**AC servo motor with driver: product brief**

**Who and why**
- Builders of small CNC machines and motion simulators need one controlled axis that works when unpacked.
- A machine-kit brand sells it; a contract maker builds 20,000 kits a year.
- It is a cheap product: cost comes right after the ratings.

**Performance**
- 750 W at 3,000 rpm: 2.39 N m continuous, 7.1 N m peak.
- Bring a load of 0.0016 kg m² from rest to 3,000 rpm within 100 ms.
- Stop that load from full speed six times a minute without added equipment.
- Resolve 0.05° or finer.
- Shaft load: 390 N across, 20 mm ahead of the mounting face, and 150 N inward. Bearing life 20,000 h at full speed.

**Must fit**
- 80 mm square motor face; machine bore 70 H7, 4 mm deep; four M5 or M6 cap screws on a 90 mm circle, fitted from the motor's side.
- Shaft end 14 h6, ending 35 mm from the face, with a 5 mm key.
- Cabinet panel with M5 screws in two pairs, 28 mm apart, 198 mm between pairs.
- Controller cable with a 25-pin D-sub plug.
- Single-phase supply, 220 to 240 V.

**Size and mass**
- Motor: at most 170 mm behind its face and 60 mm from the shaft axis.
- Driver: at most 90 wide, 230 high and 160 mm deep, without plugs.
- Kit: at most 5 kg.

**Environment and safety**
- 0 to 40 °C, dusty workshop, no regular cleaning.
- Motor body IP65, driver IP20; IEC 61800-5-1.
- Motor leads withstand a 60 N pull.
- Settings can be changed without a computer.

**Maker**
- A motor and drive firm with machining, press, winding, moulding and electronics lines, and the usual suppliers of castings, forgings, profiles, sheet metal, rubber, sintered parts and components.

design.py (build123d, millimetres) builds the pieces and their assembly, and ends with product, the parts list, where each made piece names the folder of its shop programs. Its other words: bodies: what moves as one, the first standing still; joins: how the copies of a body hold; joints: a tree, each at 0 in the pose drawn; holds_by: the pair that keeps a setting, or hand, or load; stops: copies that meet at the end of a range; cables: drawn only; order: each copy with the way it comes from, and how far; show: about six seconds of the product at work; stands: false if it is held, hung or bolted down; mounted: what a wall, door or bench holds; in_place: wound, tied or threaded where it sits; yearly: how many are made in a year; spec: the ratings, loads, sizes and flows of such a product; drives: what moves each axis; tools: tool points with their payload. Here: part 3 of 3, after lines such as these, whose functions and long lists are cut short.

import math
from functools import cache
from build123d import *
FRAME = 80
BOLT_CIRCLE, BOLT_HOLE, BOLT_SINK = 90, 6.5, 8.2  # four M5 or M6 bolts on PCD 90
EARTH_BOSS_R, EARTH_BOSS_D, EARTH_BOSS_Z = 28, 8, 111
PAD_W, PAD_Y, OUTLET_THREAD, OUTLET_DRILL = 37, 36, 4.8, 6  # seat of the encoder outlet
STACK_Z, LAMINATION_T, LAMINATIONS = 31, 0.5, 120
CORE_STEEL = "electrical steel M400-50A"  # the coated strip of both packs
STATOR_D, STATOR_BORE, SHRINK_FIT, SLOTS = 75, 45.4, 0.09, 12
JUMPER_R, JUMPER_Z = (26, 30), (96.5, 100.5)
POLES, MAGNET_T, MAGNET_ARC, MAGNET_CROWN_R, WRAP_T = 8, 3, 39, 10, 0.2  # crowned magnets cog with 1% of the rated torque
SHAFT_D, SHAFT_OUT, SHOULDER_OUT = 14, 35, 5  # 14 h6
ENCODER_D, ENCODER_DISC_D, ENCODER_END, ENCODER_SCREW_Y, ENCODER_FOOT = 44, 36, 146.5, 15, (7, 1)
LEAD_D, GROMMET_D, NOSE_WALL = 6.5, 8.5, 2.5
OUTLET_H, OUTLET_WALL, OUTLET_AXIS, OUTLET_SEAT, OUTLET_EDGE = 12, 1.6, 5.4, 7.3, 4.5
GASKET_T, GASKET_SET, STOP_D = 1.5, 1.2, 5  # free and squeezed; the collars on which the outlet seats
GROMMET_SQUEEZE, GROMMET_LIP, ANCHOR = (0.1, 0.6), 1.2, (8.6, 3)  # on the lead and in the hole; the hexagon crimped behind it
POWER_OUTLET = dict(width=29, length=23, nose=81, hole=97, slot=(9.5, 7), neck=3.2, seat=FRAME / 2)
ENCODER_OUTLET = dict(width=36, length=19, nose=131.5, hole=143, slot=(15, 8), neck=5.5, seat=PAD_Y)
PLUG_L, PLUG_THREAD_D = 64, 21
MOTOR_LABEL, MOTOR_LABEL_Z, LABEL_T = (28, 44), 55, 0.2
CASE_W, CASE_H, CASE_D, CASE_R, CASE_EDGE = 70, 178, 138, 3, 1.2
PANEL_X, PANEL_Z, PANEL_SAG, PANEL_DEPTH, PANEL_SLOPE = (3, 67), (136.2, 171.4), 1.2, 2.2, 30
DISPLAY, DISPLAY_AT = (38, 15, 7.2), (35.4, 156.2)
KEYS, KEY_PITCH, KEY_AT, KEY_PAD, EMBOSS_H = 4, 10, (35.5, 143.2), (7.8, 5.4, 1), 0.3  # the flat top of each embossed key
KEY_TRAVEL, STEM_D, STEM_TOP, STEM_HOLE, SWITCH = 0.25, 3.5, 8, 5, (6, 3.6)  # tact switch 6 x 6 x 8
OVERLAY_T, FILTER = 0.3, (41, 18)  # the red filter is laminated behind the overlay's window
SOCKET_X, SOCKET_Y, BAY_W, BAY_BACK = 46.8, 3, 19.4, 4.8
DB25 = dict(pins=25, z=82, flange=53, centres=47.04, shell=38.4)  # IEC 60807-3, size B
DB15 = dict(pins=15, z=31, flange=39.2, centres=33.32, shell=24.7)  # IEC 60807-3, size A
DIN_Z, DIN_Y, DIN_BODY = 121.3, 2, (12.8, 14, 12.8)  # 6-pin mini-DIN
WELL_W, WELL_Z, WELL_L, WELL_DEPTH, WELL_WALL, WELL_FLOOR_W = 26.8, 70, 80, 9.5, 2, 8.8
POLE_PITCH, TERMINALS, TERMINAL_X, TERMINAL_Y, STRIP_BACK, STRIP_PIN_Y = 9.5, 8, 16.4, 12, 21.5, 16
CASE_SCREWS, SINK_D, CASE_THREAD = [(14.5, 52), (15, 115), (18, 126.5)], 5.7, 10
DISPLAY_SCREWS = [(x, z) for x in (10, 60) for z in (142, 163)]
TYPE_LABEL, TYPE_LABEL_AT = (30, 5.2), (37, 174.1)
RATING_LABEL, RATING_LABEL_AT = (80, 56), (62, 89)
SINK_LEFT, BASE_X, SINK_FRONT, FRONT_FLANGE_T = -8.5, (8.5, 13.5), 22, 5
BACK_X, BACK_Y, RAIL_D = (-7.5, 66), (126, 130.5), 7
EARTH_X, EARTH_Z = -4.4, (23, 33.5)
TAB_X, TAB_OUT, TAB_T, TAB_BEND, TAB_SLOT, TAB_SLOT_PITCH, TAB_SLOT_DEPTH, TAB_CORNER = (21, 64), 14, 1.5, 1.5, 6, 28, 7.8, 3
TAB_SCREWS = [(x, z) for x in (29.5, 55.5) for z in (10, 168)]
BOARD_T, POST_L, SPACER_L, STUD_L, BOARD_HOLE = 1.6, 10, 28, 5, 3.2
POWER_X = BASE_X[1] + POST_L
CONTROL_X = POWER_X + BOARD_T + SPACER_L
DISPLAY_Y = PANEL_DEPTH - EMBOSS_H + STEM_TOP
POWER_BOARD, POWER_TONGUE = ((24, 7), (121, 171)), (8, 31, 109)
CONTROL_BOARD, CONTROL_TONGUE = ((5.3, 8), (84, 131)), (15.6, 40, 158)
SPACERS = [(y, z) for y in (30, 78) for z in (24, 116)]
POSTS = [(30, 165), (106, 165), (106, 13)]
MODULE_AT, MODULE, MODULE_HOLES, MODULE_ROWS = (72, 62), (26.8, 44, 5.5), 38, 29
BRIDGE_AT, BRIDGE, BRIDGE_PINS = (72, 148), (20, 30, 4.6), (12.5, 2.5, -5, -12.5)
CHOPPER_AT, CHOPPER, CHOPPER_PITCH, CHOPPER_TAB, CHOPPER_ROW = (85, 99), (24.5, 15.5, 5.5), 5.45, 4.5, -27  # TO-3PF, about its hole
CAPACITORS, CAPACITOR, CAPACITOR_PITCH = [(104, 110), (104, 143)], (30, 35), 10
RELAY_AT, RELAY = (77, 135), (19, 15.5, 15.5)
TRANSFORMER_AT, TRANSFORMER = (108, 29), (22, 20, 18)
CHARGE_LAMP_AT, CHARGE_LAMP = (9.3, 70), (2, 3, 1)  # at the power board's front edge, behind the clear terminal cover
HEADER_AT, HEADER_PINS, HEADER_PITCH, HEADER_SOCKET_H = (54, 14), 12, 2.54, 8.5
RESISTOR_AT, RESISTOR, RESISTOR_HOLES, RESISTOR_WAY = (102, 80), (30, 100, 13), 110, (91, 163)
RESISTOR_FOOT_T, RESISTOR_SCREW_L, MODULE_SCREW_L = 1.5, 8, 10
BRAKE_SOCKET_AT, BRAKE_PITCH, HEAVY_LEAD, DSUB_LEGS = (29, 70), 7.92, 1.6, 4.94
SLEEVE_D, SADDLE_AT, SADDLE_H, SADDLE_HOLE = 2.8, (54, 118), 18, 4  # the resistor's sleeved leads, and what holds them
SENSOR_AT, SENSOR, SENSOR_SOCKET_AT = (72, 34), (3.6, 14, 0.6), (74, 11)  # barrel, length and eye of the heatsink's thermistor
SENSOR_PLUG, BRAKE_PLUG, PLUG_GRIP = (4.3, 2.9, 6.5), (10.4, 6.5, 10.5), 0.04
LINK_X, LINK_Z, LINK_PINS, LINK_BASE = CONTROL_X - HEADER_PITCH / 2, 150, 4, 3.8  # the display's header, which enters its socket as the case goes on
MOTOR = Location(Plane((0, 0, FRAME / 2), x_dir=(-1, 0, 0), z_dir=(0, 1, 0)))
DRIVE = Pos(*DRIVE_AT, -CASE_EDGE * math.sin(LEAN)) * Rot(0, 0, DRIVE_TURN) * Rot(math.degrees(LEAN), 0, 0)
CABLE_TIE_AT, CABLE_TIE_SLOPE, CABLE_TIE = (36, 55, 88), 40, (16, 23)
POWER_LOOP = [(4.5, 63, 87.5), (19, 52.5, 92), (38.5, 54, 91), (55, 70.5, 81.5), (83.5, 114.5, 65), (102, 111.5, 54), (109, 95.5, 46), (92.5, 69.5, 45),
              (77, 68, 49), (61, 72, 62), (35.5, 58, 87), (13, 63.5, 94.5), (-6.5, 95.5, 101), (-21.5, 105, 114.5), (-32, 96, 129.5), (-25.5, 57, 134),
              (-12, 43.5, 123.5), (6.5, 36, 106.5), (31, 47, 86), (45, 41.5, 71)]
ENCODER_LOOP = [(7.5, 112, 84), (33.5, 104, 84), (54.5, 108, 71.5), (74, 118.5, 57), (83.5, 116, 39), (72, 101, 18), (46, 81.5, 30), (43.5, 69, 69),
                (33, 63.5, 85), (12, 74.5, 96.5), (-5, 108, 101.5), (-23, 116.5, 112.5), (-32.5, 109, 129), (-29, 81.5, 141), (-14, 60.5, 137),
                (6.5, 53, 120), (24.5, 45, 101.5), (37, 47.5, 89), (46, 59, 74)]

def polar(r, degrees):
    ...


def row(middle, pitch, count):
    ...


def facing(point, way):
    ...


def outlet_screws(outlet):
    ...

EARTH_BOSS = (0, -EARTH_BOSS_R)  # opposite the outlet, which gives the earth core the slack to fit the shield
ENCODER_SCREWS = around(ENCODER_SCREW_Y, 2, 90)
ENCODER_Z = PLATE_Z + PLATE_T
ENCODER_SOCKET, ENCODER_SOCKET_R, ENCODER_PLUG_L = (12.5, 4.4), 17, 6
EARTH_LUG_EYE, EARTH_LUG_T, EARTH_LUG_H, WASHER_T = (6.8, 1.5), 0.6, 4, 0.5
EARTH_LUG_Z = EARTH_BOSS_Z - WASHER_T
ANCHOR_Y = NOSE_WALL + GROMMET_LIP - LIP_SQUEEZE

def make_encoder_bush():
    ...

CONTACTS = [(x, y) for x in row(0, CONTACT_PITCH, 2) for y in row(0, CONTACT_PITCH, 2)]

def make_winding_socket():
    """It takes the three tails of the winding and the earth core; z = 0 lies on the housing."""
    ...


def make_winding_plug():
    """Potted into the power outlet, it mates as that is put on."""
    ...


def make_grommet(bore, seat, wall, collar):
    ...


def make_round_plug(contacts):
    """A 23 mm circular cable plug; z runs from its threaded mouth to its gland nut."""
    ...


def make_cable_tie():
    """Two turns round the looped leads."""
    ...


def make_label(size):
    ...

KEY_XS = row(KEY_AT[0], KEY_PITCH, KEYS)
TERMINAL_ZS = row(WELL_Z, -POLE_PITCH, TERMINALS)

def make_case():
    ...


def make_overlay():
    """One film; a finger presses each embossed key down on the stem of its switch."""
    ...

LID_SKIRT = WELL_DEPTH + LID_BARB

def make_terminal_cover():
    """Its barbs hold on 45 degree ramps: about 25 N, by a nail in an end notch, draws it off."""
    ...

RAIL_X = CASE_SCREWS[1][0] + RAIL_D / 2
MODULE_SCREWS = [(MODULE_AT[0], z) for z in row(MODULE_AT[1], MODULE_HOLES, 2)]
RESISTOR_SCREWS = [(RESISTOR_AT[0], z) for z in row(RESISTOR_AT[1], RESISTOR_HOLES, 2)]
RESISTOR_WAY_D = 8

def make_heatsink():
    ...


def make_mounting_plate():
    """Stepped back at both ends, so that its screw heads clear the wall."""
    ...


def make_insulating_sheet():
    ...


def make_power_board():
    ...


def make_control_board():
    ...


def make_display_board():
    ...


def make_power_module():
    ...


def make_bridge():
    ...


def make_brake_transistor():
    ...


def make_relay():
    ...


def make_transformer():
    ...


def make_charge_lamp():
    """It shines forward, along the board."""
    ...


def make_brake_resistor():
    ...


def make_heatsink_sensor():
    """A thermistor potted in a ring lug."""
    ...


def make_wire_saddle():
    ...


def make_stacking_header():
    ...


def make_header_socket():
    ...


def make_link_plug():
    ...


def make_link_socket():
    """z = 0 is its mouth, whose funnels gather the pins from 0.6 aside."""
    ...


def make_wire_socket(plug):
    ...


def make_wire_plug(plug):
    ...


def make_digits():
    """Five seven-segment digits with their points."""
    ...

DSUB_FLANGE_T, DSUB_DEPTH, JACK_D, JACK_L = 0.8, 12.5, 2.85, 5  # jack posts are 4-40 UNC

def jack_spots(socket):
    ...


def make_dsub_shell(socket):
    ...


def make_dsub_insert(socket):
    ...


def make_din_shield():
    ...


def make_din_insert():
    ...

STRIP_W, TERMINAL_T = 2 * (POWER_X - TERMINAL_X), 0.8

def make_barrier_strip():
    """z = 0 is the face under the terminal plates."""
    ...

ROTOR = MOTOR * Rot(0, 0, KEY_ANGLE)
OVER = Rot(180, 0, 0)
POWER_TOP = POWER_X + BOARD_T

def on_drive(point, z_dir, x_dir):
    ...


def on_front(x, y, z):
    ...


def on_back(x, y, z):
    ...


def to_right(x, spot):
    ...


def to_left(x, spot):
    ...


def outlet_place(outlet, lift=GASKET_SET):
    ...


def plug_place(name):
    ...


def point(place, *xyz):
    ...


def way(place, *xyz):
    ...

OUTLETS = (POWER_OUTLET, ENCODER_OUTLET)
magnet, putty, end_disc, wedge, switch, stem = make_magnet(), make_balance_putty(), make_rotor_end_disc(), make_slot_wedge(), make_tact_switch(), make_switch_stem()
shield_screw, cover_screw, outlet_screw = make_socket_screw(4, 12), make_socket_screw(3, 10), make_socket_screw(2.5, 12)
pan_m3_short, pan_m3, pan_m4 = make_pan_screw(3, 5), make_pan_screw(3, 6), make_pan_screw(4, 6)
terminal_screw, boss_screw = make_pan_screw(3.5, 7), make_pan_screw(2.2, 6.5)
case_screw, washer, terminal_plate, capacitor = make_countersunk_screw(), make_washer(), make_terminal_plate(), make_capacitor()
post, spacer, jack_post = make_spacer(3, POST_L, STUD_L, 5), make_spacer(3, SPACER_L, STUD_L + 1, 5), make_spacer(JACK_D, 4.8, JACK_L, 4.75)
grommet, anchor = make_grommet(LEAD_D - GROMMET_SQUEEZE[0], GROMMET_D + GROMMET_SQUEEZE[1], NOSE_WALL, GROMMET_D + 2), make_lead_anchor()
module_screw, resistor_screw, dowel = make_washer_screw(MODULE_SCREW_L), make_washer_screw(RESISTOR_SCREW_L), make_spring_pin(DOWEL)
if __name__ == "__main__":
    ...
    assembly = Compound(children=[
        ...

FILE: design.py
        Pos(0, POWER_OUTLET["hole"], FRAME) * make_winding_socket(),  # Winding socket-1
        Pos(0, POWER_OUTLET["hole"], FRAME) * make_winding_plug(),  # Winding plug-1
        Pos(0, ENCODER_OUTLET["hole"], FRAME / 2 + PAD_Y) * make_encoder_bush(),  # Encoder bush-1
        *[outlet_place(o) * facing((0, 0, OUTLET_AXIS), (0, 1, 0)) * grommet for o in OUTLETS],  # Lead grommet
        *[outlet_place(o) * Pos(0, ANCHOR_Y, OUTLET_AXIS) * Rot(-90, 0, 0) * anchor for o in OUTLETS],  # Lead anchor
        *[outlet_place(o) * Pos(x, o["hole"] - o["nose"], OUTLET_SEAT) * outlet_screw for o in OUTLETS for x in outlet_screws(o)],  # Outlet screw
        plug_place("power") * make_round_plug(4),  # Power plug-1
        plug_place("encoder") * make_round_plug(15),  # Encoder plug-1
        Pos(CABLE_TIE_AT) * Rot(0, 90 + CABLE_TIE_SLOPE, 0) * make_cable_tie(),  # Cable tie-1
        Pos(0, MOTOR_LABEL_Z, FRAME) * make_label(MOTOR_LABEL),  # Motor label-1

        DRIVE * make_heatsink(),  # Heatsink-1
        DRIVE * make_mounting_plate(),  # Mounting plate-1
        *[on_back(x, BACK_Y[1] + TAB_T, z) * pan_m4 for x, z in TAB_SCREWS],  # Plate screw
        *[on_front(EARTH_X, SINK_FRONT, z) * washer for z in EARTH_Z],  # Earth washer
        *[on_front(EARTH_X, SINK_FRONT - WASHER_T, z) * pan_m4 for z in EARTH_Z],  # Earth screw
        to_left(BASE_X[0], RESISTOR_AT) * make_brake_resistor(),  # Brake resistor-1
        *[to_left(BASE_X[0] - RESISTOR_FOOT_T, spot) * resistor_screw for spot in RESISTOR_SCREWS],  # Resistor screw
        to_right(BASE_X[0], RESISTOR_WAY) * make_grommet(2 * SLEEVE_D + 0.4, RESISTOR_WAY_D, BASE_X[1] - BASE_X[0], RESISTOR_WAY_D + 3),  # Heatsink grommet-1
        to_right(BASE_X[1], MODULE_AT) * make_power_module(),  # Power module-1
        to_right(BASE_X[1], BRIDGE_AT) * make_bridge(),  # Bridge rectifier-1
        to_right(BASE_X[1], CHOPPER_AT) * make_brake_transistor(),  # Brake transistor-1
        *[to_right(BASE_X[1] + MODULE[2], spot) * module_screw for spot in MODULE_SCREWS],  # Module screw
        *[to_right(BASE_X[1] + size[2], spot) * module_screw for size, spot in ((BRIDGE, BRIDGE_AT), (CHOPPER, CHOPPER_AT))],  # Module screw
        to_right(BASE_X[1], SENSOR_AT) * make_heatsink_sensor(),  # Heatsink sensor-1
        to_right(BASE_X[1] + SENSOR[2], SENSOR_AT) * pan_m3,  # Sensor screw-1
        *[to_right(BASE_X[1], spot) * post for spot in SPACERS + POSTS],  # Board post
        to_right(RAIL_X, (0, 0)) * make_insulating_sheet(),  # Insulating sheet-1
        to_right(POWER_X, (0, 0)) * make_power_board(),  # Power board-1
        *[to_right(POWER_TOP, spot) * capacitor for spot in CAPACITORS],  # Bus capacitor
        to_right(POWER_TOP, RELAY_AT) * make_relay(),  # Precharge relay-1
        to_right(POWER_TOP, TRANSFORMER_AT) * make_transformer(),  # Flyback transformer-1
        to_right(POWER_TOP, CHARGE_LAMP_AT) * make_charge_lamp(),  # Charge lamp-1
        to_right(POWER_TOP, HEADER_AT) * make_stacking_header(),  # Stacking header-1
        to_right(POWER_TOP, BRAKE_SOCKET_AT) * Rot(0, 0, 90) * make_wire_socket(BRAKE_PLUG),  # Brake socket-1
        to_right(POWER_TOP + 2, BRAKE_SOCKET_AT) * Rot(0, 0, 90) * make_wire_plug(BRAKE_PLUG),  # Brake plug-1
        to_right(POWER_TOP, SADDLE_AT) * make_wire_saddle(),  # Wire saddle-1
        to_right(POWER_TOP, SENSOR_SOCKET_AT) * make_wire_socket(SENSOR_PLUG),  # Sensor socket-1
        to_right(POWER_TOP + 2, SENSOR_SOCKET_AT) * make_wire_plug(SENSOR_PLUG),  # Sensor plug-1
        on_front(TERMINAL_X, TERMINAL_Y, WELL_Z) * make_barrier_strip(),  # Barrier strip-1
        *[on_front(TERMINAL_X, TERMINAL_Y, z) * terminal_plate for z in TERMINAL_ZS],  # Terminal plate
        *[on_front(TERMINAL_X, TERMINAL_Y - TERMINAL_T, z) * terminal_screw for z in TERMINAL_ZS],  # Terminal screw
        *[to_right(POWER_TOP, spot) * spacer for spot in SPACERS],  # Board spacer
        *[to_right(POWER_TOP, spot) * pan_m3 for spot in POSTS],  # Board screw
        *[to_right(CONTROL_X + BOARD_T, spot) * pan_m3 for spot in SPACERS],  # Board screw
        on_drive((CONTROL_X + BOARD_T, 0, 0), (-1, 0, 0), (0, 0, 1)) * make_control_board(),  # Control board-1
        to_left(CONTROL_X, HEADER_AT) * make_header_socket(),  # Header socket-1
        on_front(SOCKET_X, SOCKET_Y, DB25["z"]) * make_dsub_shell(DB25),  # Control socket shell-1
        on_front(SOCKET_X, SOCKET_Y, DB25["z"]) * make_dsub_insert(DB25),  # Control socket-1
        on_front(SOCKET_X, SOCKET_Y, DB15["z"]) * make_dsub_shell(DB15),  # Encoder socket shell-1
        on_front(SOCKET_X, SOCKET_Y, DB15["z"]) * make_dsub_insert(DB15),  # Encoder socket-1
        *[on_front(SOCKET_X, SOCKET_Y, s["z"] + y) * Rot(0, 0, 30) * jack_post for s in (DB25, DB15) for _, y in jack_spots(s)],  # Jack post
        on_front(SOCKET_X, DIN_Y, DIN_Z) * make_din_shield(),  # Serial socket shell-1
        on_front(SOCKET_X, DIN_Y, DIN_Z) * make_din_insert(),  # Serial socket-1
        on_back(LINK_X, CONTROL_TONGUE[0], LINK_Z) * make_link_socket(),  # Link socket-1
        on_back(LINK_X, DISPLAY_Y + BOARD_T, LINK_Z) * make_link_plug(),  # Link plug-1
        on_front(0, DISPLAY_Y + BOARD_T, 0) * make_display_board(),  # Display board-1
        on_front(DISPLAY_AT[0], DISPLAY_Y, DISPLAY_AT[1]) * make_digits(),  # LED display-1
        *[on_front(x, DISPLAY_Y, KEY_AT[1]) * switch for x in KEY_XS],  # Tact switch
        *[on_front(x, DISPLAY_Y, KEY_AT[1]) * stem for x in KEY_XS],  # Switch stem
        *[on_back(x, DISPLAY_Y + BOARD_T, z) * boss_screw for x, z in DISPLAY_SCREWS],  # Display screw
        DRIVE * make_case(),  # Case-1
        *[DRIVE * Pos(x, y, CASE_H - 0.05) * case_screw for x, y in CASE_SCREWS],  # Case screw
        *[DRIVE * Pos(x, y, 0.05) * OVER * case_screw for x, y in CASE_SCREWS],  # Case screw
        on_front(0, PANEL_DEPTH, 0) * make_overlay(),  # Overlay-1
        on_front(DISPLAY_AT[0], PANEL_DEPTH + LABEL_T, DISPLAY_AT[1]) * make_label(FILTER),  # Display filter-1
        on_front(0, LID_SKIRT, WELL_Z) * make_terminal_cover(),  # Terminal cover-1
        on_front(TYPE_LABEL_AT[0], 0, TYPE_LABEL_AT[1]) * make_label(TYPE_LABEL),  # Type label-1
        to_right(CASE_W, RATING_LABEL_AT) * make_label(RATING_LABEL),  # Rating label-1
    ])


# ---------------------------------------------------------------- The product
def copies(name, last, first=1):
    return [f"{name}-{k}" for k in range(first, last + 1)]


def made(name, material, finish, folder=None, **more):
    return {name: {"folder": folder or name.lower().replace(" ", "_"), "material": material, "finish": finish, **more}}


def bought(name, what, finish=None, material=None, grams=None, **more):
    return {name: {key: value for key, value in dict(bought=what, finish=finish, material=material, grams=grams, **more).items() if value is not None}}


def thread(male, d, pitch, z0, z1, spot=(0, 0)):
    return {"male": male, "d": d, "pitch": pitch, "from": [*spot, z0], "to": [*spot, z1]}


def spacer_threads(length, stud):
    return [thread(True, 3, 0.5, 0, -stud), thread(False, 3, 0.5, length, length - 7)]


def put(names, direction=None, travel=30):
    names = [names] if isinstance(names, str) else names
    return {"put": names, "from": direction, "travel": travel} if direction else {"put": names}


def group(name, *steps):
    return {"group": name, "steps": list(steps)}


def cable(d, finish, place, points, start, end):
    """A smooth run through points of a unit, from the direction start to the direction end."""
    path = Edge.make_spline([Vector(p) for p in points], [Vector(start).normalized(), Vector(end).normalized()], scale=False)
    steps = max(4, round(path.length / (2 * d + 2)))
    return {"d": d, "finish": finish, "through": [["frame", point(place, *path.position_at(k / steps)), way(place, *path.tangent_at(k / steps))] for k in range(steps + 1)]}


JACKET_END = ANCHOR_Y + ANCHOR[1] + 0.3


def lead(outlet, loop, plug):
    mouth, end = outlet_place(outlet), plug_place(plug)
    points = [point(mouth, 0, JACKET_END, OUTLET_AXIS), point(mouth, 0, -2, OUTLET_AXIS), *loop, point(end, 0, 0, PLUG_L), point(end, 0, 0, PLUG_L - 6)]
    return cable(LEAD_D, "black rubber", Location(), points, (0, -1, 0), way(end, 0, 0, -1))


def core_start(outlet, x):
    return x, outlet["seat"] + GASKET_SET + OUTLET_AXIS, outlet["nose"] + JACKET_END


CORE_COLOURS = ("red", "blue", "black", "green and yellow")


def power_core(k):
    """From the lead's jacket to the plug in the power outlet."""
    x, (across, along) = row(0, 1.55, len(CORE_COLOURS))[k], POWER_OUTLET["slot"]
    start = core_start(POWER_OUTLET, x)
    return cable(1.5, f"{CORE_COLOURS[k]} plastic", MOTOR, [start, (x, start[1] + 0.7, POWER_OUTLET["hole"] - along / 2)], (0, 0, 1), (0, 0.2, 1))


def contact(k):
    return CONTACTS[k][0], FRAME / 2 - POWER_OUTLET["neck"], POWER_OUTLET["hole"] + CONTACTS[k][1]


def winding_tail(k):
    x, _, z = contact(k)
    return cable(1.5, f"{CORE_COLOURS[k]} plastic", MOTOR, [contact(k), (x, JUMPER_R[1], z + 0.7)], (0, -1, 0), (0, -1, 0.2))

def earth_core():
    """From the fourth contact half way round the end turns to its lug."""
    arc = [(*polar(EARTH_BOSS_R + 1, angle), JUMPER_Z[1] + 2) for angle in range(60, -61, -30)]
    lug = (EARTH_BOSS[0] + EARTH_LUG_EYE[0], EARTH_BOSS[1] + EARTH_LUG_EYE[1], EARTH_LUG_Z - EARTH_LUG_H)
    return cable(1.5, f"{CORE_COLOURS[3]} plastic", MOTOR, [contact(3), (3.5, 32.5, 99.8), *arc, lug], (0, -1, 0), (-0.3, -0.1, 1))


def encoder_cores(side):
    """Each bundle runs half way round the encoder, so that the cover draws back far enough to unplug it."""
    start, hole, r = core_start(ENCODER_OUTLET, 1.2 * side), ENCODER_OUTLET["hole"], ENCODER_D / 2 + 4.5
    arc = [(*polar(r, 90 - side * angle), hole) for angle in range(25, 146, 30)]
    points = [start, (start[0], start[1] - 2.5, hole - 1.2), (start[0], PAD_Y - 2, hole), (3.5 * side, r + 1.5, hole), *arc,
              (8 * side, -r, hole), (3 * side, -ENCODER_SOCKET_R - ENCODER_PLUG_L, hole)]
    return cable(2.2, "grey plastic", MOTOR, points, (0, 0, 1), (-0.6 * side, 1, 0))


def resistor_lead(side):
    """Doubly insulated from end to end: 600 V silicone wire in a varnished glass sleeve."""
    (y, z), (plug_y, plug_z), top, off = RESISTOR_WAY, BRAKE_SOCKET_AT, RESISTOR_AT[1] + RESISTOR[1] / 2, side * SLEEVE_D / 2
    y, plug, eye = y + off, (POWER_TOP + 2 + BRAKE_PLUG[2], plug_y, plug_z - 4 * side), (POWER_TOP + SADDLE_H, SADDLE_AT[0] + off)
    points = [(1, RESISTOR_AT[0] + 6 * side, top), (-2, y + 3, z - 12), (BASE_X[0] - 2, y, z), (BASE_X[1] + 3, y, z), (POWER_TOP + 2, y, z), (37, y - 2, z - 4),
              (43.5, 83 + off, 149 - off), (44.5, 66 + off, 137 - off), (*eye, SADDLE_AT[1] + 4), (*eye, SADDLE_AT[1] - 4), (45, 46 + off, 93 - off), (47, plug_y + 6 + off, plug[2] + 6), plug]
    return cable(SLEEVE_D, "white rubber", DRIVE, points, (0, 0, 1), (-1, 0, 0))


def sensor_lead(side):
    """Round the power board's lower edge, below its barrier."""
    (y, z), (plug_y, plug_z), plug_x, low = SENSOR_AT, SENSOR_SOCKET_AT, POWER_TOP + 2 + SENSOR_PLUG[2], POWER_BOARD[0][1] - 2.2
    x, y, plug_y = BASE_X[1] + SENSOR[0] / 2, y + 0.6 * side, plug_y + side
    points = [(x, y, z - SENSOR[1]), (x, y, 10), (x + 4.5, y, low), (POWER_TOP + 2, y + 0.5, low - 0.2), (plug_x + 2, plug_y, low), (plug_x + 5.5, plug_y, low + 3.2), (plug_x, plug_y, plug_z)]
    return cable(1, "black plastic", DRIVE, points, (0, 0, -1), (-1, 0, 0))


FORE, AFT, UP, DOWN = [0, -1, 0], [0, 1, 0], [0, 0, 1], [0, 0, -1]
RIGHT, LEFT, FACE, BACK, ABOVE, BELOW = (way(DRIVE, *v) for v in ((1, 0, 0), (-1, 0, 0), (0, -1, 0), (0, 1, 0), (0, 0, 1), (0, 0, -1)))
STATOR_STACK, ROTOR_STACK = copies("Stator lamination", LAMINATIONS), copies("Rotor lamination", LAMINATIONS)
END_DISCS = copies("Rotor end disc", 2)
KEY_NAMES = ["mode key", "up key", "down key", "set key"]
POWER_PARTS = ["Bus capacitor-1", "Bus capacitor-2", "Precharge relay-1", "Flyback transformer-1", "Stacking header-1", "Brake socket-1", "Sensor socket-1", "Charge lamp-1"]
SINK_PARTS = ["Power module-1", "Bridge rectifier-1", "Brake transistor-1"]
ENCODER = "incremental optical encoder 44 mm, 2500 lines with U V W, 5 V, hollow shaft 9 mm with flat, own bearings"
STRIP = "barrier terminal strip 8 x 9.5 mm, 300 V 20 A, right-angle pins"
TACT = "tact switch 6 x 6 x 8 mm, 12 V 50 mA, sprung by its own dome"
SUB25, SUB15, MINI_DIN = "D-sub socket 25 pins, right angle", "D-sub socket 15 pins, right angle", "mini-DIN socket 6 pins, shielded, right angle"
RATED_TORQUE, PEAK_TORQUE, RATED_RPM, RADIAL_LOAD, AXIAL_LOAD = 2.39, 7.1, 3000, 390, 150
SHAFT_MIDDLE = point(MOTOR, 0, 0, -(SHAFT_OUT + SHOULDER_OUT) / 2)

product = {
    "name": "750 W AC servo motor with drive",
    "yearly": 20000,
    "pieces": {
        **made("Front shield", "aluminium A380", "aluminium", inside="black paint"),  # black all over but for its turned faces
        **made("Housing", "aluminium 6063-T6", "black paint"),
        **made("Rear shield", "aluminium A380", "black paint"),
        **made("Encoder cover", "aluminium A380", "black paint"),
        **made("Stator lamination", CORE_STEEL, "steel"),
        **made("End insulator", "PA6-GF30 V0", "#e8e2cf plastic"),
        **made("Shaft", "steel C45", "steel"),
        **made("Rotor lamination", CORE_STEEL, "steel"),
        **made("Rotor end disc", "stainless steel 304", "stainless steel"),
        **made("Encoder spring plate", "stainless spring steel 301", "stainless steel", flexible=True),
        **made("Power outlet", "PA6-GF30", "black plastic"),
        **made("Encoder outlet", "PA6-GF30", "black plastic"),
        **made("Power outlet gasket", "rubber NBR", "black rubber"),
        **made("Encoder outlet gasket", "rubber NBR", "black rubber"),
        **made("Motor label", "PET", "#d5d7dc plastic"),  # it warns that a vertical axis drops when power goes, and that the machine must hold it
        **made("Heatsink", "aluminium 6063-T6", "aluminium"),
        **made("Mounting plate", "aluminium 5052-H32", "aluminium"),
        **made("Insulating sheet", "PC V0", "#d8d8d0 plastic"),
        **made("Power board", "FR4", "green"),
        **made("Control board", "FR4", "green"),
        **made("Display board", "FR4", "green"),
        **made("Case", "ABS V0", "#1c1c20 plastic"),
        **made("Overlay", "PET", "#34343a plastic", flexible=True),
        **made("Display filter", "PET", "#a01824 clear plastic"),
        **made("Terminal cover", "PC V0", "#4a3a28 clear plastic"),
        **made("Type label", "PET", "white plastic"),
        **made("Rating label", "PET", "white plastic"),
        **bought("Slot liner", "polyester slot insulation film 0.25 mm, class F laminate", "white plastic", "PET", 0.7, flexible=True),
        **bought("Slot wedge", "T-section slot wedge with phase separator, 0.4 mm polyester, class F", "#e8e2cf plastic", "PET", 0.5, flexible=True),
        **bought("Stator winding", "enamelled copper wire 0.63 mm class F, 12 x 44 turns, three-phase motor winding 220 V 3 A", "copper", "copper", 240),  # the wire is bought; the maker winds it
        **bought("Rotor magnet", "NdFeB N38SH crowned arc magnet R10 on R19, 3 x 39 deg x 60, nickel plated", "nickel", "steel", 15.5),
        **bought("Magnet wrap", "glass banding tape 0.2 mm, resin impregnated", "#d9c58a plastic", "fabric", 3),
        **bought("Balance putty", "two-part balancing putty", "#3060b0 plastic", "resin", 0.1),
        **bought("Shaft key", "parallel key DIN 6885 A 5x5x22", "steel", "steel C45", 4),
        **bought("Stator pin", "spring pin ISO 8752 4x4", "blackened steel", "spring steel", 0.25),
        **bought("Dowel", "spring pin ISO 8752 3x8", "blackened steel", "spring steel", 0.3),
        **bought("Front bearing inner", "BEARING 6204"), **bought("Front bearing outer", "BEARING 6204"),
        **bought("Rear bearing inner", "BEARING 6202"), **bought("Rear bearing outer", "BEARING 6202"),
        **bought("Circlip", "internal circlip DIN 472 47x1.75", "blackened steel", "spring steel", 6, flexible=True),
        **bought("Wave washer", "bearing preload wave spring washer 28 x 34.5 x 0.4, 3 high", "blackened steel", "spring steel", 1, flexible=True),
        **bought("Lip seal", "radial shaft seal 20x34x5 NBR", "black rubber", "rubber NBR", 4),
        **bought("Front O-ring", "ORING 71x1.5"), **bought("Rear O-ring", "ORING 72x1.5"), **bought("Cover O-ring", "ORING 59x1.5"),
        **bought("Shield screw", "ISO4762 M4x12", "zinc steel"), **bought("Hub screw", "ISO4762 M4x12"),
        **bought("Cover screw", "ISO4762 M3x10", "zinc steel"), **bought("Outlet screw", "ISO4762 M2.5x12", "zinc steel"),
        **bought("Earth screw", "ISO7045 M4x6", "nickel"), **bought("Plate screw", "ISO7045 M4x6"),
        **bought("Encoder screw", "ISO7045 M3x5"), **bought("Board screw", "ISO7045 M3x6"),
        **bought("Sensor screw", "ISO7045 M3x6"), **bought("Display screw", "TAPPING 2.2x6.5"),
        **bought("Module screw", "pan head screw M3x10 with captive spring washer", "zinc steel", "steel", 0.9, threads=[thread(True, 3, 0.5, 0, WASHER_T - MODULE_SCREW_L)]),
        **bought("Resistor screw", "pan head screw M3x8 with captive spring lock washer", "zinc steel", "steel", 0.8, threads=[thread(True, 3, 0.5, 0, WASHER_T - RESISTOR_SCREW_L)]),
        **bought("Case screw", "countersunk screw DIN 965 M3x10", "blackened steel", "steel", 0.6, threads=[thread(True, 3, 0.5, -1.3, -10)]),
        **bought("Earth washer", "serrated lock washer DIN 6798 A 4.3", "nickel", "steel", 0.15),
        **bought("Earth lug", "crimp ring terminal M4, 1 mm2", "tin", "copper", 0.6),
        **bought("Encoder", ENCODER, "#55585e plastic", "aluminium", 55, threads=[thread(False, 3, 0.5, ENCODER_Z, ENCODER_Z + 6.5, p) for p in ENCODER_SCREWS]),
        **bought("Encoder hub", ENCODER, "brass", "brass", 15),
        **bought("Encoder connector", "keyed wire plug 2 x 8 ways, 1.25 mm", "white plastic", "PA6", 0.5),
        **bought("Lead grommet", "sealing grommet for 6.5 mm cable", "black rubber", "rubber NBR", 0.3),
        **bought("Lead anchor", "hexagonal crimp ferrule, strain relief for 6.5 mm cable", "brass", "brass", 0.8),
        **bought("Winding socket", "keyed panel socket 2 x 2 ways, 3 mm, 600 V 8 A", "white plastic", "PA6 V0", 0.8),
        **bought("Winding plug", "keyed wire plug 2 x 2 ways, 3 mm, 600 V 8 A, right angle", "white plastic", "PA6 V0", 1),
        **bought("Encoder bush", "silicone cable bush for a 15 x 8 mm slot", "white rubber", "silicone", 0.2),
        **bought("Heatsink grommet", "cable grommet 6 x 8", "black rubber", "silicone", 0.4),
        **bought("Power plug", "circular cable plug 20 mm, 4 pins, 500 V 25 A, with gland", "black plastic", "PA6-GF30", 40),
        **bought("Encoder plug", "circular cable plug 20 mm, 15 pins, 5 A, with gland", "black plastic", "PA6-GF30", 40),
        **bought("Cable tie", "nylon cable tie 1.6 mm", "black plastic", "PA6", 0.3, flexible=True),
        **bought("Brake resistor", "aluminium-housed wire-wound braking resistor 50 ohm 60 W with thermal fuse 150 C, 450 V DC 15 A, and sleeved leads", "aluminium", "aluminium", 85),
        **bought("Heatsink sensor", "NTC thermistor 10 k in an M3 ring lug, insulated for 1.5 kV", "tin", "copper", 1),
        **bought("Wire saddle", "nylon wire saddle, snap-in for a 4 mm hole", "white plastic", "PA6 V0", 0.4, flexible=True),
        **bought("Power module", "three-phase IGBT power module 600 V 15 A with gate drivers", "black plastic", "bakelite", 17),
        **bought("Bridge rectifier", "bridge rectifier GBJ2510, 1000 V 25 A", "black plastic", "bakelite", 7),
        **bought("Brake transistor", "IGBT 600 V 20 A, insulated TO-3PF", "black plastic", "bakelite", 6),
        **bought("Bus capacitor", "snap-in electrolytic capacitor 470 uF 400 V, 30 x 35", "#20202a plastic", "aluminium", 38),
        **bought("Precharge relay", "PCB relay 250 V 10 A, coil 12 V", "#2458b8 plastic", "PBT-GF30 V0", 10),
        **bought("Flyback transformer", "flyback transformer EE19, 12 W", "#e0c020 plastic", "PBT-GF30 V0", 14),
        **bought("Charge lamp", "side-looking LED 3 x 2 x 1 mm, red, low-current", "#c02020 clear plastic", "resin", 0.02),
        **bought("Stacking header", "stacking pin header 2 x 12, 2.54 mm", "black plastic", "PBT-GF30 V0", 3),
        **bought("Header socket", "pin socket 2 x 12, 2.54 mm", "black plastic", "PBT-GF30 V0", 2),
        **bought("Brake socket", "keyed board socket 2 ways, 7.92 mm, 10 A", "white plastic", "PA6 V0", 1),
        **bought("Brake plug", "keyed wire plug 2 ways, 7.92 mm, 10 A", "white plastic", "PA6 V0", 1),
        **bought("Sensor socket", "keyed board socket PH 2 ways", "white plastic", "PA6 V0", 0.2),
        **bought("Sensor plug", "keyed wire plug PH 2 ways", "white plastic", "PA6 V0", 0.1),
        **bought("Link socket", "pin socket 1 x 4, 2.54 mm, right angle", "black plastic", "PBT-GF30 V0", 0.4),
        **bought("Link plug", "pin header 1 x 4, 2.54 mm, surface mount", "black plastic", "PBT-GF30 V0", 0.3),
        **bought("Barrier strip", STRIP, "black plastic", "PBT-GF30 V0", 18, threads=[thread(False, 3.5, 0.6, 0, -7.5, (0, y)) for y in row(0, POLE_PITCH, TERMINALS)]),
        **bought("Terminal plate", "terminal clamping plate M3.5", "nickel", "brass", 0.5),
        **bought("Terminal screw", "terminal screw M3.5x7, cross recess", "nickel", "steel", 1, threads=[thread(True, 3.5, 0.6, 0, -7)]),
        **bought("Board post", "hexagon spacer M3 x 10, male 5 and female", "brass", "brass", 1.7, threads=spacer_threads(POST_L, STUD_L)),
        **bought("Board spacer", "hexagon spacer M3 x 28, male 6 and female", "brass", "brass", 5, threads=spacer_threads(SPACER_L, STUD_L + 1)),
        **bought("Control socket", SUB25, "black plastic", "PBT-GF30 V0", 9, threads=[thread(False, JACK_D, 0.635, -DSUB_FLANGE_T, -JACK_L - 1.5, p) for p in jack_spots(DB25)]),
        **bought("Control socket shell", SUB25, "nickel", "steel", 5),
        **bought("Encoder socket", SUB15, "black plastic", "PBT-GF30 V0", 6, threads=[thread(False, JACK_D, 0.635, -DSUB_FLANGE_T, -JACK_L - 1.5, p) for p in jack_spots(DB15)]),
        **bought("Encoder socket shell", SUB15, "nickel", "steel", 3.5),
        **bought("Jack post", "D-sub jack post 4-40 UNC", "nickel", "brass", 0.8, threads=[thread(True, JACK_D, 0.635, 0, -JACK_L)]),
        **bought("Serial socket", MINI_DIN, "black plastic", "PBT-GF30 V0", 3),
        **bought("Serial socket shell", MINI_DIN, "nickel", "brass", 1.5),
        **bought("LED display", "five-digit seven-segment LED display 0.36 inch, red", "#8a1420 plastic", "PC", 5),
        **bought("Tact switch", TACT, "black plastic", "PA6-GF30", 0.2), **bought("Switch stem", TACT, "white plastic", "PA6", 0.05),
    },
    "bodies": {
        "frame": [],
        "rotor": ["Shaft-1", *ROTOR_STACK, *END_DISCS, *copies("Rotor magnet", POLES), "Magnet wrap-1", *copies("Balance putty", 2), "Shaft key-1",
                  "Front bearing inner-1", "Rear bearing inner-1", "Encoder hub-1", "Hub screw-1"],
        **{name: [f"Switch stem-{k}"] for k, name in enumerate(KEY_NAMES, 1)},
    },
    "joins": [
        *[[a, b, "press"] for stack in (STATOR_STACK, ROTOR_STACK) for a, b in zip(stack, stack[1:])],  # the interlocks
        *[[lamination, "Housing-1", "press"] for lamination in STATOR_STACK],  # shrunk in, with the housing at 150 C
        *[[sheet, "Shaft-1", "press"] for sheet in ROTOR_STACK + END_DISCS],  # on the knurl
        *[[piece, "Stator winding-1", "glue"] for piece in copies("Slot liner", SLOTS) + copies("End insulator", 2)],  # the varnish
        *[[wedge, liner, "glue"] for wedge, liner in zip(copies("Slot wedge", SLOTS), copies("Slot liner", SLOTS))],
        ["Stator pin-1", "Housing-1", "press"], ["Dowel-1", "Housing-1", "press"], ["Dowel-2", "Rear shield-1", "press"],
        ["End insulator-1", STATOR_STACK[0], "glue"], ["End insulator-2", STATOR_STACK[-1], "glue"],
        *[[magnet, other, "glue"] for magnet in copies("Rotor magnet", POLES) for other in (*END_DISCS, "Magnet wrap-1")],
        *[[putty, disc, "glue"] for putty, disc in zip(copies("Balance putty", 2), END_DISCS)],
        ["Shaft key-1", "Shaft-1", "press"], ["Front bearing inner-1", "Shaft-1", "press"], ["Rear bearing inner-1", "Shaft-1", "press"],
        ["Hub screw-1", "Shaft-1", "glue"], ["Outlet screw-1", "Housing-1", "glue"], ["Outlet screw-2", "Housing-1", "glue"],  # thread locker, which also seals the two through holes
        ["Lip seal-1", "Front shield-1", "press"], ["Encoder bush-1", "Encoder cover-1", "press"],
        ["Winding socket-1", "Housing-1", "press"], ["Winding plug-1", "Power outlet-1", "glue"],
        ["Lead grommet-1", "Power outlet-1", "snap"], ["Lead grommet-2", "Encoder outlet-1", "snap"], ["Heatsink grommet-1", "Heatsink-1", "snap"],
        ["Motor label-1", "Housing-1", "glue"], ["Insulating sheet-1", "Heatsink-1", "glue"], ["Display filter-1", "Overlay-1", "glue"],
        *[[piece, "Case-1", "glue"] for piece in ("Overlay-1", "Type label-1", "Rating label-1")],
        *[[part, "Power board-1", "solder"] for part in POWER_PARTS + SINK_PARTS + ["Barrier strip-1"]],  # a bead of silicone steadies each capacitor
        *[[part, "Control board-1", "solder"] for part in ("Header socket-1", "Control socket-1", "Encoder socket-1", "Serial socket-1", "Serial socket shell-1", "Link socket-1")],
        *[[part, "Display board-1", "solder"] for part in ["LED display-1", "Link plug-1"] + copies("Tact switch", KEYS)],
        # the plugs hold by their own sprung contacts and friction locks
        ["Brake plug-1", "Brake socket-1", "press"], ["Sensor plug-1", "Sensor socket-1", "press"], ["Encoder connector-1", "Encoder-1", "press"],
        ["Wire saddle-1", "Power board-1", "snap"], ["Terminal cover-1", "Case-1", "snap"],
    ],
    "joints": [
        {"name": "shaft", "type": "hinge", "on": "frame", "moves": "rotor", "at": point(MOTOR, 0, 0, 0), "axis": AFT},
        # a finger presses each key through the overlay, and the dome inside its switch returns it
        *[{"name": name, "type": "slide", "on": "frame", "moves": name, "at": point(DRIVE, x, PANEL_DEPTH, KEY_AT[1]), "axis": BACK, "range": [0, KEY_TRAVEL], "holds_by": "hand"}
          for name, x in zip(KEY_NAMES, KEY_XS)],
    ],
    "stops": [{"joint": name, "at": at, "between": [f"Switch stem-{k}", f"Tact switch-{k}"]} for k, name in enumerate(KEY_NAMES, 1) for at in (0, KEY_TRAVEL)],
    "drives": [{"joint": "shaft", "by": ["Stator winding-1", "Rotor magnet-1"], "rated": RATED_TORQUE, "peak": PEAK_TORQUE, "speed": RATED_RPM * 6, "brake": False}],
    "tools": [{"on": "Shaft-1", "at": SHAFT_MIDDLE, "payload_kg": round(RADIAL_LOAD / 9.81)}],
    # Rails:
    #   230 V AC, 7 A: barrier strip poles 1 and 2, through the 10 A ceramic fuse to the bridge; mains earth and motor earth have a screw each on the heatsink
    #   310 V DC, 3 A (9 A peak): bridge, precharge resistor and relay, bus capacitors; feeds the power module, the brake transistor and the flyback;
    #     poles 3 to 5 are its minus, the brake output and its plus; two strings of bleeders take it under 60 V in 130 s, one of them through the charge lamp, and the rating label says to wait 5 minutes
    #   15 V, 0.2 A: flyback, on the bus's minus; gate drivers of the module and the brake transistor, relay, and the live side of the isolators
    #   5 V, 1 A: flyback, isolated, its minus earthed at a post; control board (with its 3.3 V regulator), display board and encoder
    # Motor: power module, strip poles 6 to 8 (U, V, W), power plug, power lead, winding plug and socket, three tails; the earth core ends on the rear shield
    # Encoder: line receivers of the control board, 15-pin socket, encoder plug, encoder lead, two bundles of cores, encoder connector
    # Braking resistor: brake transistor, brake socket, two sleeved leads through the saddle and the heatsink, and the thermal fuse inside it.
    #   Its 60 W are for short stops; the processor holds its mean to 10 W, and more takes an outside resistor on poles 4 and 5
    # Heatsink sensor: two leads, sensor socket, stacking header, processor, which stops the drive at 80 C
    # Display and keys: control board, link socket and plug
    # Stop: the machine's stop button opens the enable input on the 25-pin socket, which blocks all six gates; there is no brake and no fan
    # Each lead's cores go on inside its jacket to the plug's contacts; the encoder's 15 cores are drawn as two bundles
    "cables": [
        lead(POWER_OUTLET, POWER_LOOP, "power"),
        lead(ENCODER_OUTLET, ENCODER_LOOP, "encoder"),
        *[power_core(k) for k in range(len(CORE_COLOURS))],
        *[winding_tail(k) for k in range(3)],
        earth_core(),
        encoder_cores(-1), encoder_cores(1),
        resistor_lead(-1), resistor_lead(1),
        sensor_lead(-1), sensor_lead(1),
    ],
    "order": [
        group("power board", put("Power board-1"), put(POWER_PARTS + ["Wire saddle-1"], RIGHT, 10), put("Barrier strip-1", LEFT, 12),
              put(copies("Terminal plate", TERMINALS), FACE, 15), put(copies("Terminal screw", TERMINALS), FACE, 20)),
        group("control board", put("Control board-1"), put(["Header socket-1", "Link socket-1"], LEFT, 10),
              *[put([f"{name} socket-1", f"{name} socket shell-1"], LEFT, 15) for name in ("Control", "Encoder", "Serial")], put(copies("Jack post", 4), FACE, 15)),
        group("display board", put("Display board-1"), put("LED display-1", FACE, 10), put("Link plug-1", BACK, 10),
              *[put([f"Tact switch-{k}", f"Switch stem-{k}"], FACE, 10) for k in range(1, KEYS + 1)]),
        group("case", put("Case-1"), put("@display board", BACK, 140), put(copies("Display screw", 4), BACK, 140)),
        group("overlay", put("Overlay-1"), put("Display filter-1", BACK, 5)),
        put("Heatsink-1"),
        put("Mounting plate-1", BACK, 10), put(copies("Plate screw", 4), BACK, 15),
        put(["Brake resistor-1", "Heatsink grommet-1"], LEFT, 25), put(copies("Resistor screw", 2), LEFT, 25),
        put(["Heatsink sensor-1", *copies("Board post", len(SPACERS + POSTS))], RIGHT, 20), put("Sensor screw-1", RIGHT, 20), put("Insulating sheet-1", RIGHT, 55),
        # on thermal paste; their screws are tightened through the board's holes, and their legs are soldered last, from above, so that they carry no strain
        put(SINK_PARTS, RIGHT, 20), put(copies("Module screw", 4), RIGHT, 20), put("@power board", RIGHT, 60),
        put(copies("Board spacer", 4) + copies("Board screw", 3), RIGHT, 30), put(["Brake plug-1", "Sensor plug-1"], RIGHT, 30),
        put("@control board", RIGHT, 25), put(copies("Board screw", 7, 4), RIGHT, 15),
        put("@case", FACE, 145), put(copies("Case screw", 3), ABOVE, 15), put(copies("Case screw", 6, 4), BELOW, 15),
        put("@overlay", FACE, 15), put(["Type label-1", "Terminal cover-1"], FACE, 15), put("Rating label-1", RIGHT, 5),
        put(copies("Earth washer", 3, 2), FACE, 30), put(copies("Earth screw", 3, 2), FACE, 35),

        group("stator", put(STATOR_STACK[0]), *[put(lamination, AFT, 5) for lamination in STATOR_STACK[1:]], put(copies("Slot liner", SLOTS), AFT, 65),
              put("End insulator-1", FORE, 10), put("End insulator-2", AFT, 10), {"put": ["Stator winding-1"], "in_place": "wound"}, put(copies("Slot wedge", SLOTS), FORE, 75)),
        group("housing", put("Housing-1"), put("Stator pin-1", UP, 10), put("Dowel-1", AFT, 10), put("@stator", AFT, 95), put("Winding socket-1", UP, 10)),
        group("rotor core", put(ROTOR_STACK[0]), *[put(lamination, AFT, 5) for lamination in ROTOR_STACK[1:]]),
        group("rotor", put("Shaft-1"), put(END_DISCS[0], AFT, 110), put("@rotor core", AFT, 110), put(copies("Rotor magnet", POLES), AFT, 110),
              put(END_DISCS[1], AFT, 50), {"put": ["Magnet wrap-1"], "in_place": "wound"}, put("Balance putty-1", FORE, 70), put("Balance putty-2", AFT, 50),
              put(["Rear bearing inner-1", "Rear bearing outer-1"], AFT, 35)),
        group("rear shield", put("Rear shield-1"), put("Earth washer-1", FORE, 15), put("Earth lug-1", FORE, 15), put("Earth screw-1", FORE, 20), put("Wave washer-1", FORE, 25),
              put("Rear O-ring-1", FORE, 10), put(["Cover O-ring-1", "Dowel-2"], AFT, 10)),
        group("encoder", put(["Encoder-1", "Encoder hub-1"]), put("Encoder spring plate-1", FORE, 10), put(copies("Encoder screw", 2), FORE, 12)),
        # each lead comes as a tested harness, from its round plug through its outlet to its inner plug
        group("power outlet", put("Power outlet-1"), put("Lead grommet-1", FORE, 8), put(["Lead anchor-1", "Winding plug-1"], DOWN, 12)),
        group("encoder outlet", put("Encoder outlet-1"), put("Lead grommet-2", FORE, 8), put("Lead anchor-2", DOWN, 12)),
        group("encoder cover", put("Encoder cover-1"), put("Encoder bush-1", UP, 10), put("Encoder outlet gasket-1", UP, 10), put("@encoder outlet", UP, 15),
              put(copies("Outlet screw", 4, 3), UP, 20)),
        put("Front shield-1", UP, 30),
        put(["Front bearing inner-1", "Front bearing outer-1"], AFT, 25), put("Circlip-1", AFT, 10), put("Front O-ring-1", AFT, 15),
        # against the magnets' pull, the shaft is held between its two centre holes and the housing rides on the fixture's slide
        put("@rotor", AFT, 65), put("@housing", AFT, 135), put(copies("Shield screw", 4), FORE, 20),
        put("@rear shield", AFT, 45), put(copies("Shield screw", 8, 5), AFT, 35),
        put("Lip seal-1", FORE, 45), put("Shaft key-1", way(ROTOR, 0, 1, 0), 10),
        put("@encoder", AFT, 20), put(["Hub screw-1", *copies("Encoder screw", 4, 3)], AFT, 30), put("Encoder connector-1", DOWN, 8),
        put("@encoder cover", AFT, 30), put(copies("Cover screw", 4), AFT, 40),
        put("Power outlet gasket-1", UP, 10), put("@power outlet", UP, 15), put(copies("Outlet screw", 2), UP, 20), put("Motor label-1", UP, 5),
        put("Power plug-1", UP, 30), put("Encoder plug-1", AFT, 30), {"put": ["Cable tie-1"], "in_place": "tied"},
    ],
    "show": [
        {"move": {"set key": KEY_TRAVEL}, "seconds": 0.3}, {"move": {"set key": 0}, "seconds": 0.2}, {"light": True, "seconds": 0.3},
        {"move": {"shaft": 1080}, "seconds": 2}, {"move": {"shaft": 1170}, "seconds": 0.5}, {"move": {"shaft": 1260}, "seconds": 0.5},
        {"move": {"shaft": 0}, "seconds": 2.2},
    ],
    "stands": False,
    "mounted": ["Front shield-1", "Mounting plate-1"],
    "spec": {
        "grams": 4300,  # motor 2.9 kg; the drive's 1.4 kg is an estimate
        "volts": 230, "watts": 750, "ip": 20,  # watts at the shaft; IP20 is the drive's, and the motor's body is sealed to IP65
        "mates": [["Front shield-1", f"PCD {BOLT_CIRCLE}"]],
        "loads": [{"on": "Shaft-1", "newtons": RADIAL_LOAD, "way": [0, 0, -1], "at": SHAFT_MIDDLE},
                  {"on": "Shaft-1", "newtons": AXIAL_LOAD, "way": AFT, "at": point(MOTOR, 0, 0, -SHAFT_OUT)},
                  {"joint": "shaft", "newton_metres": PEAK_TORQUE}],
    },
}
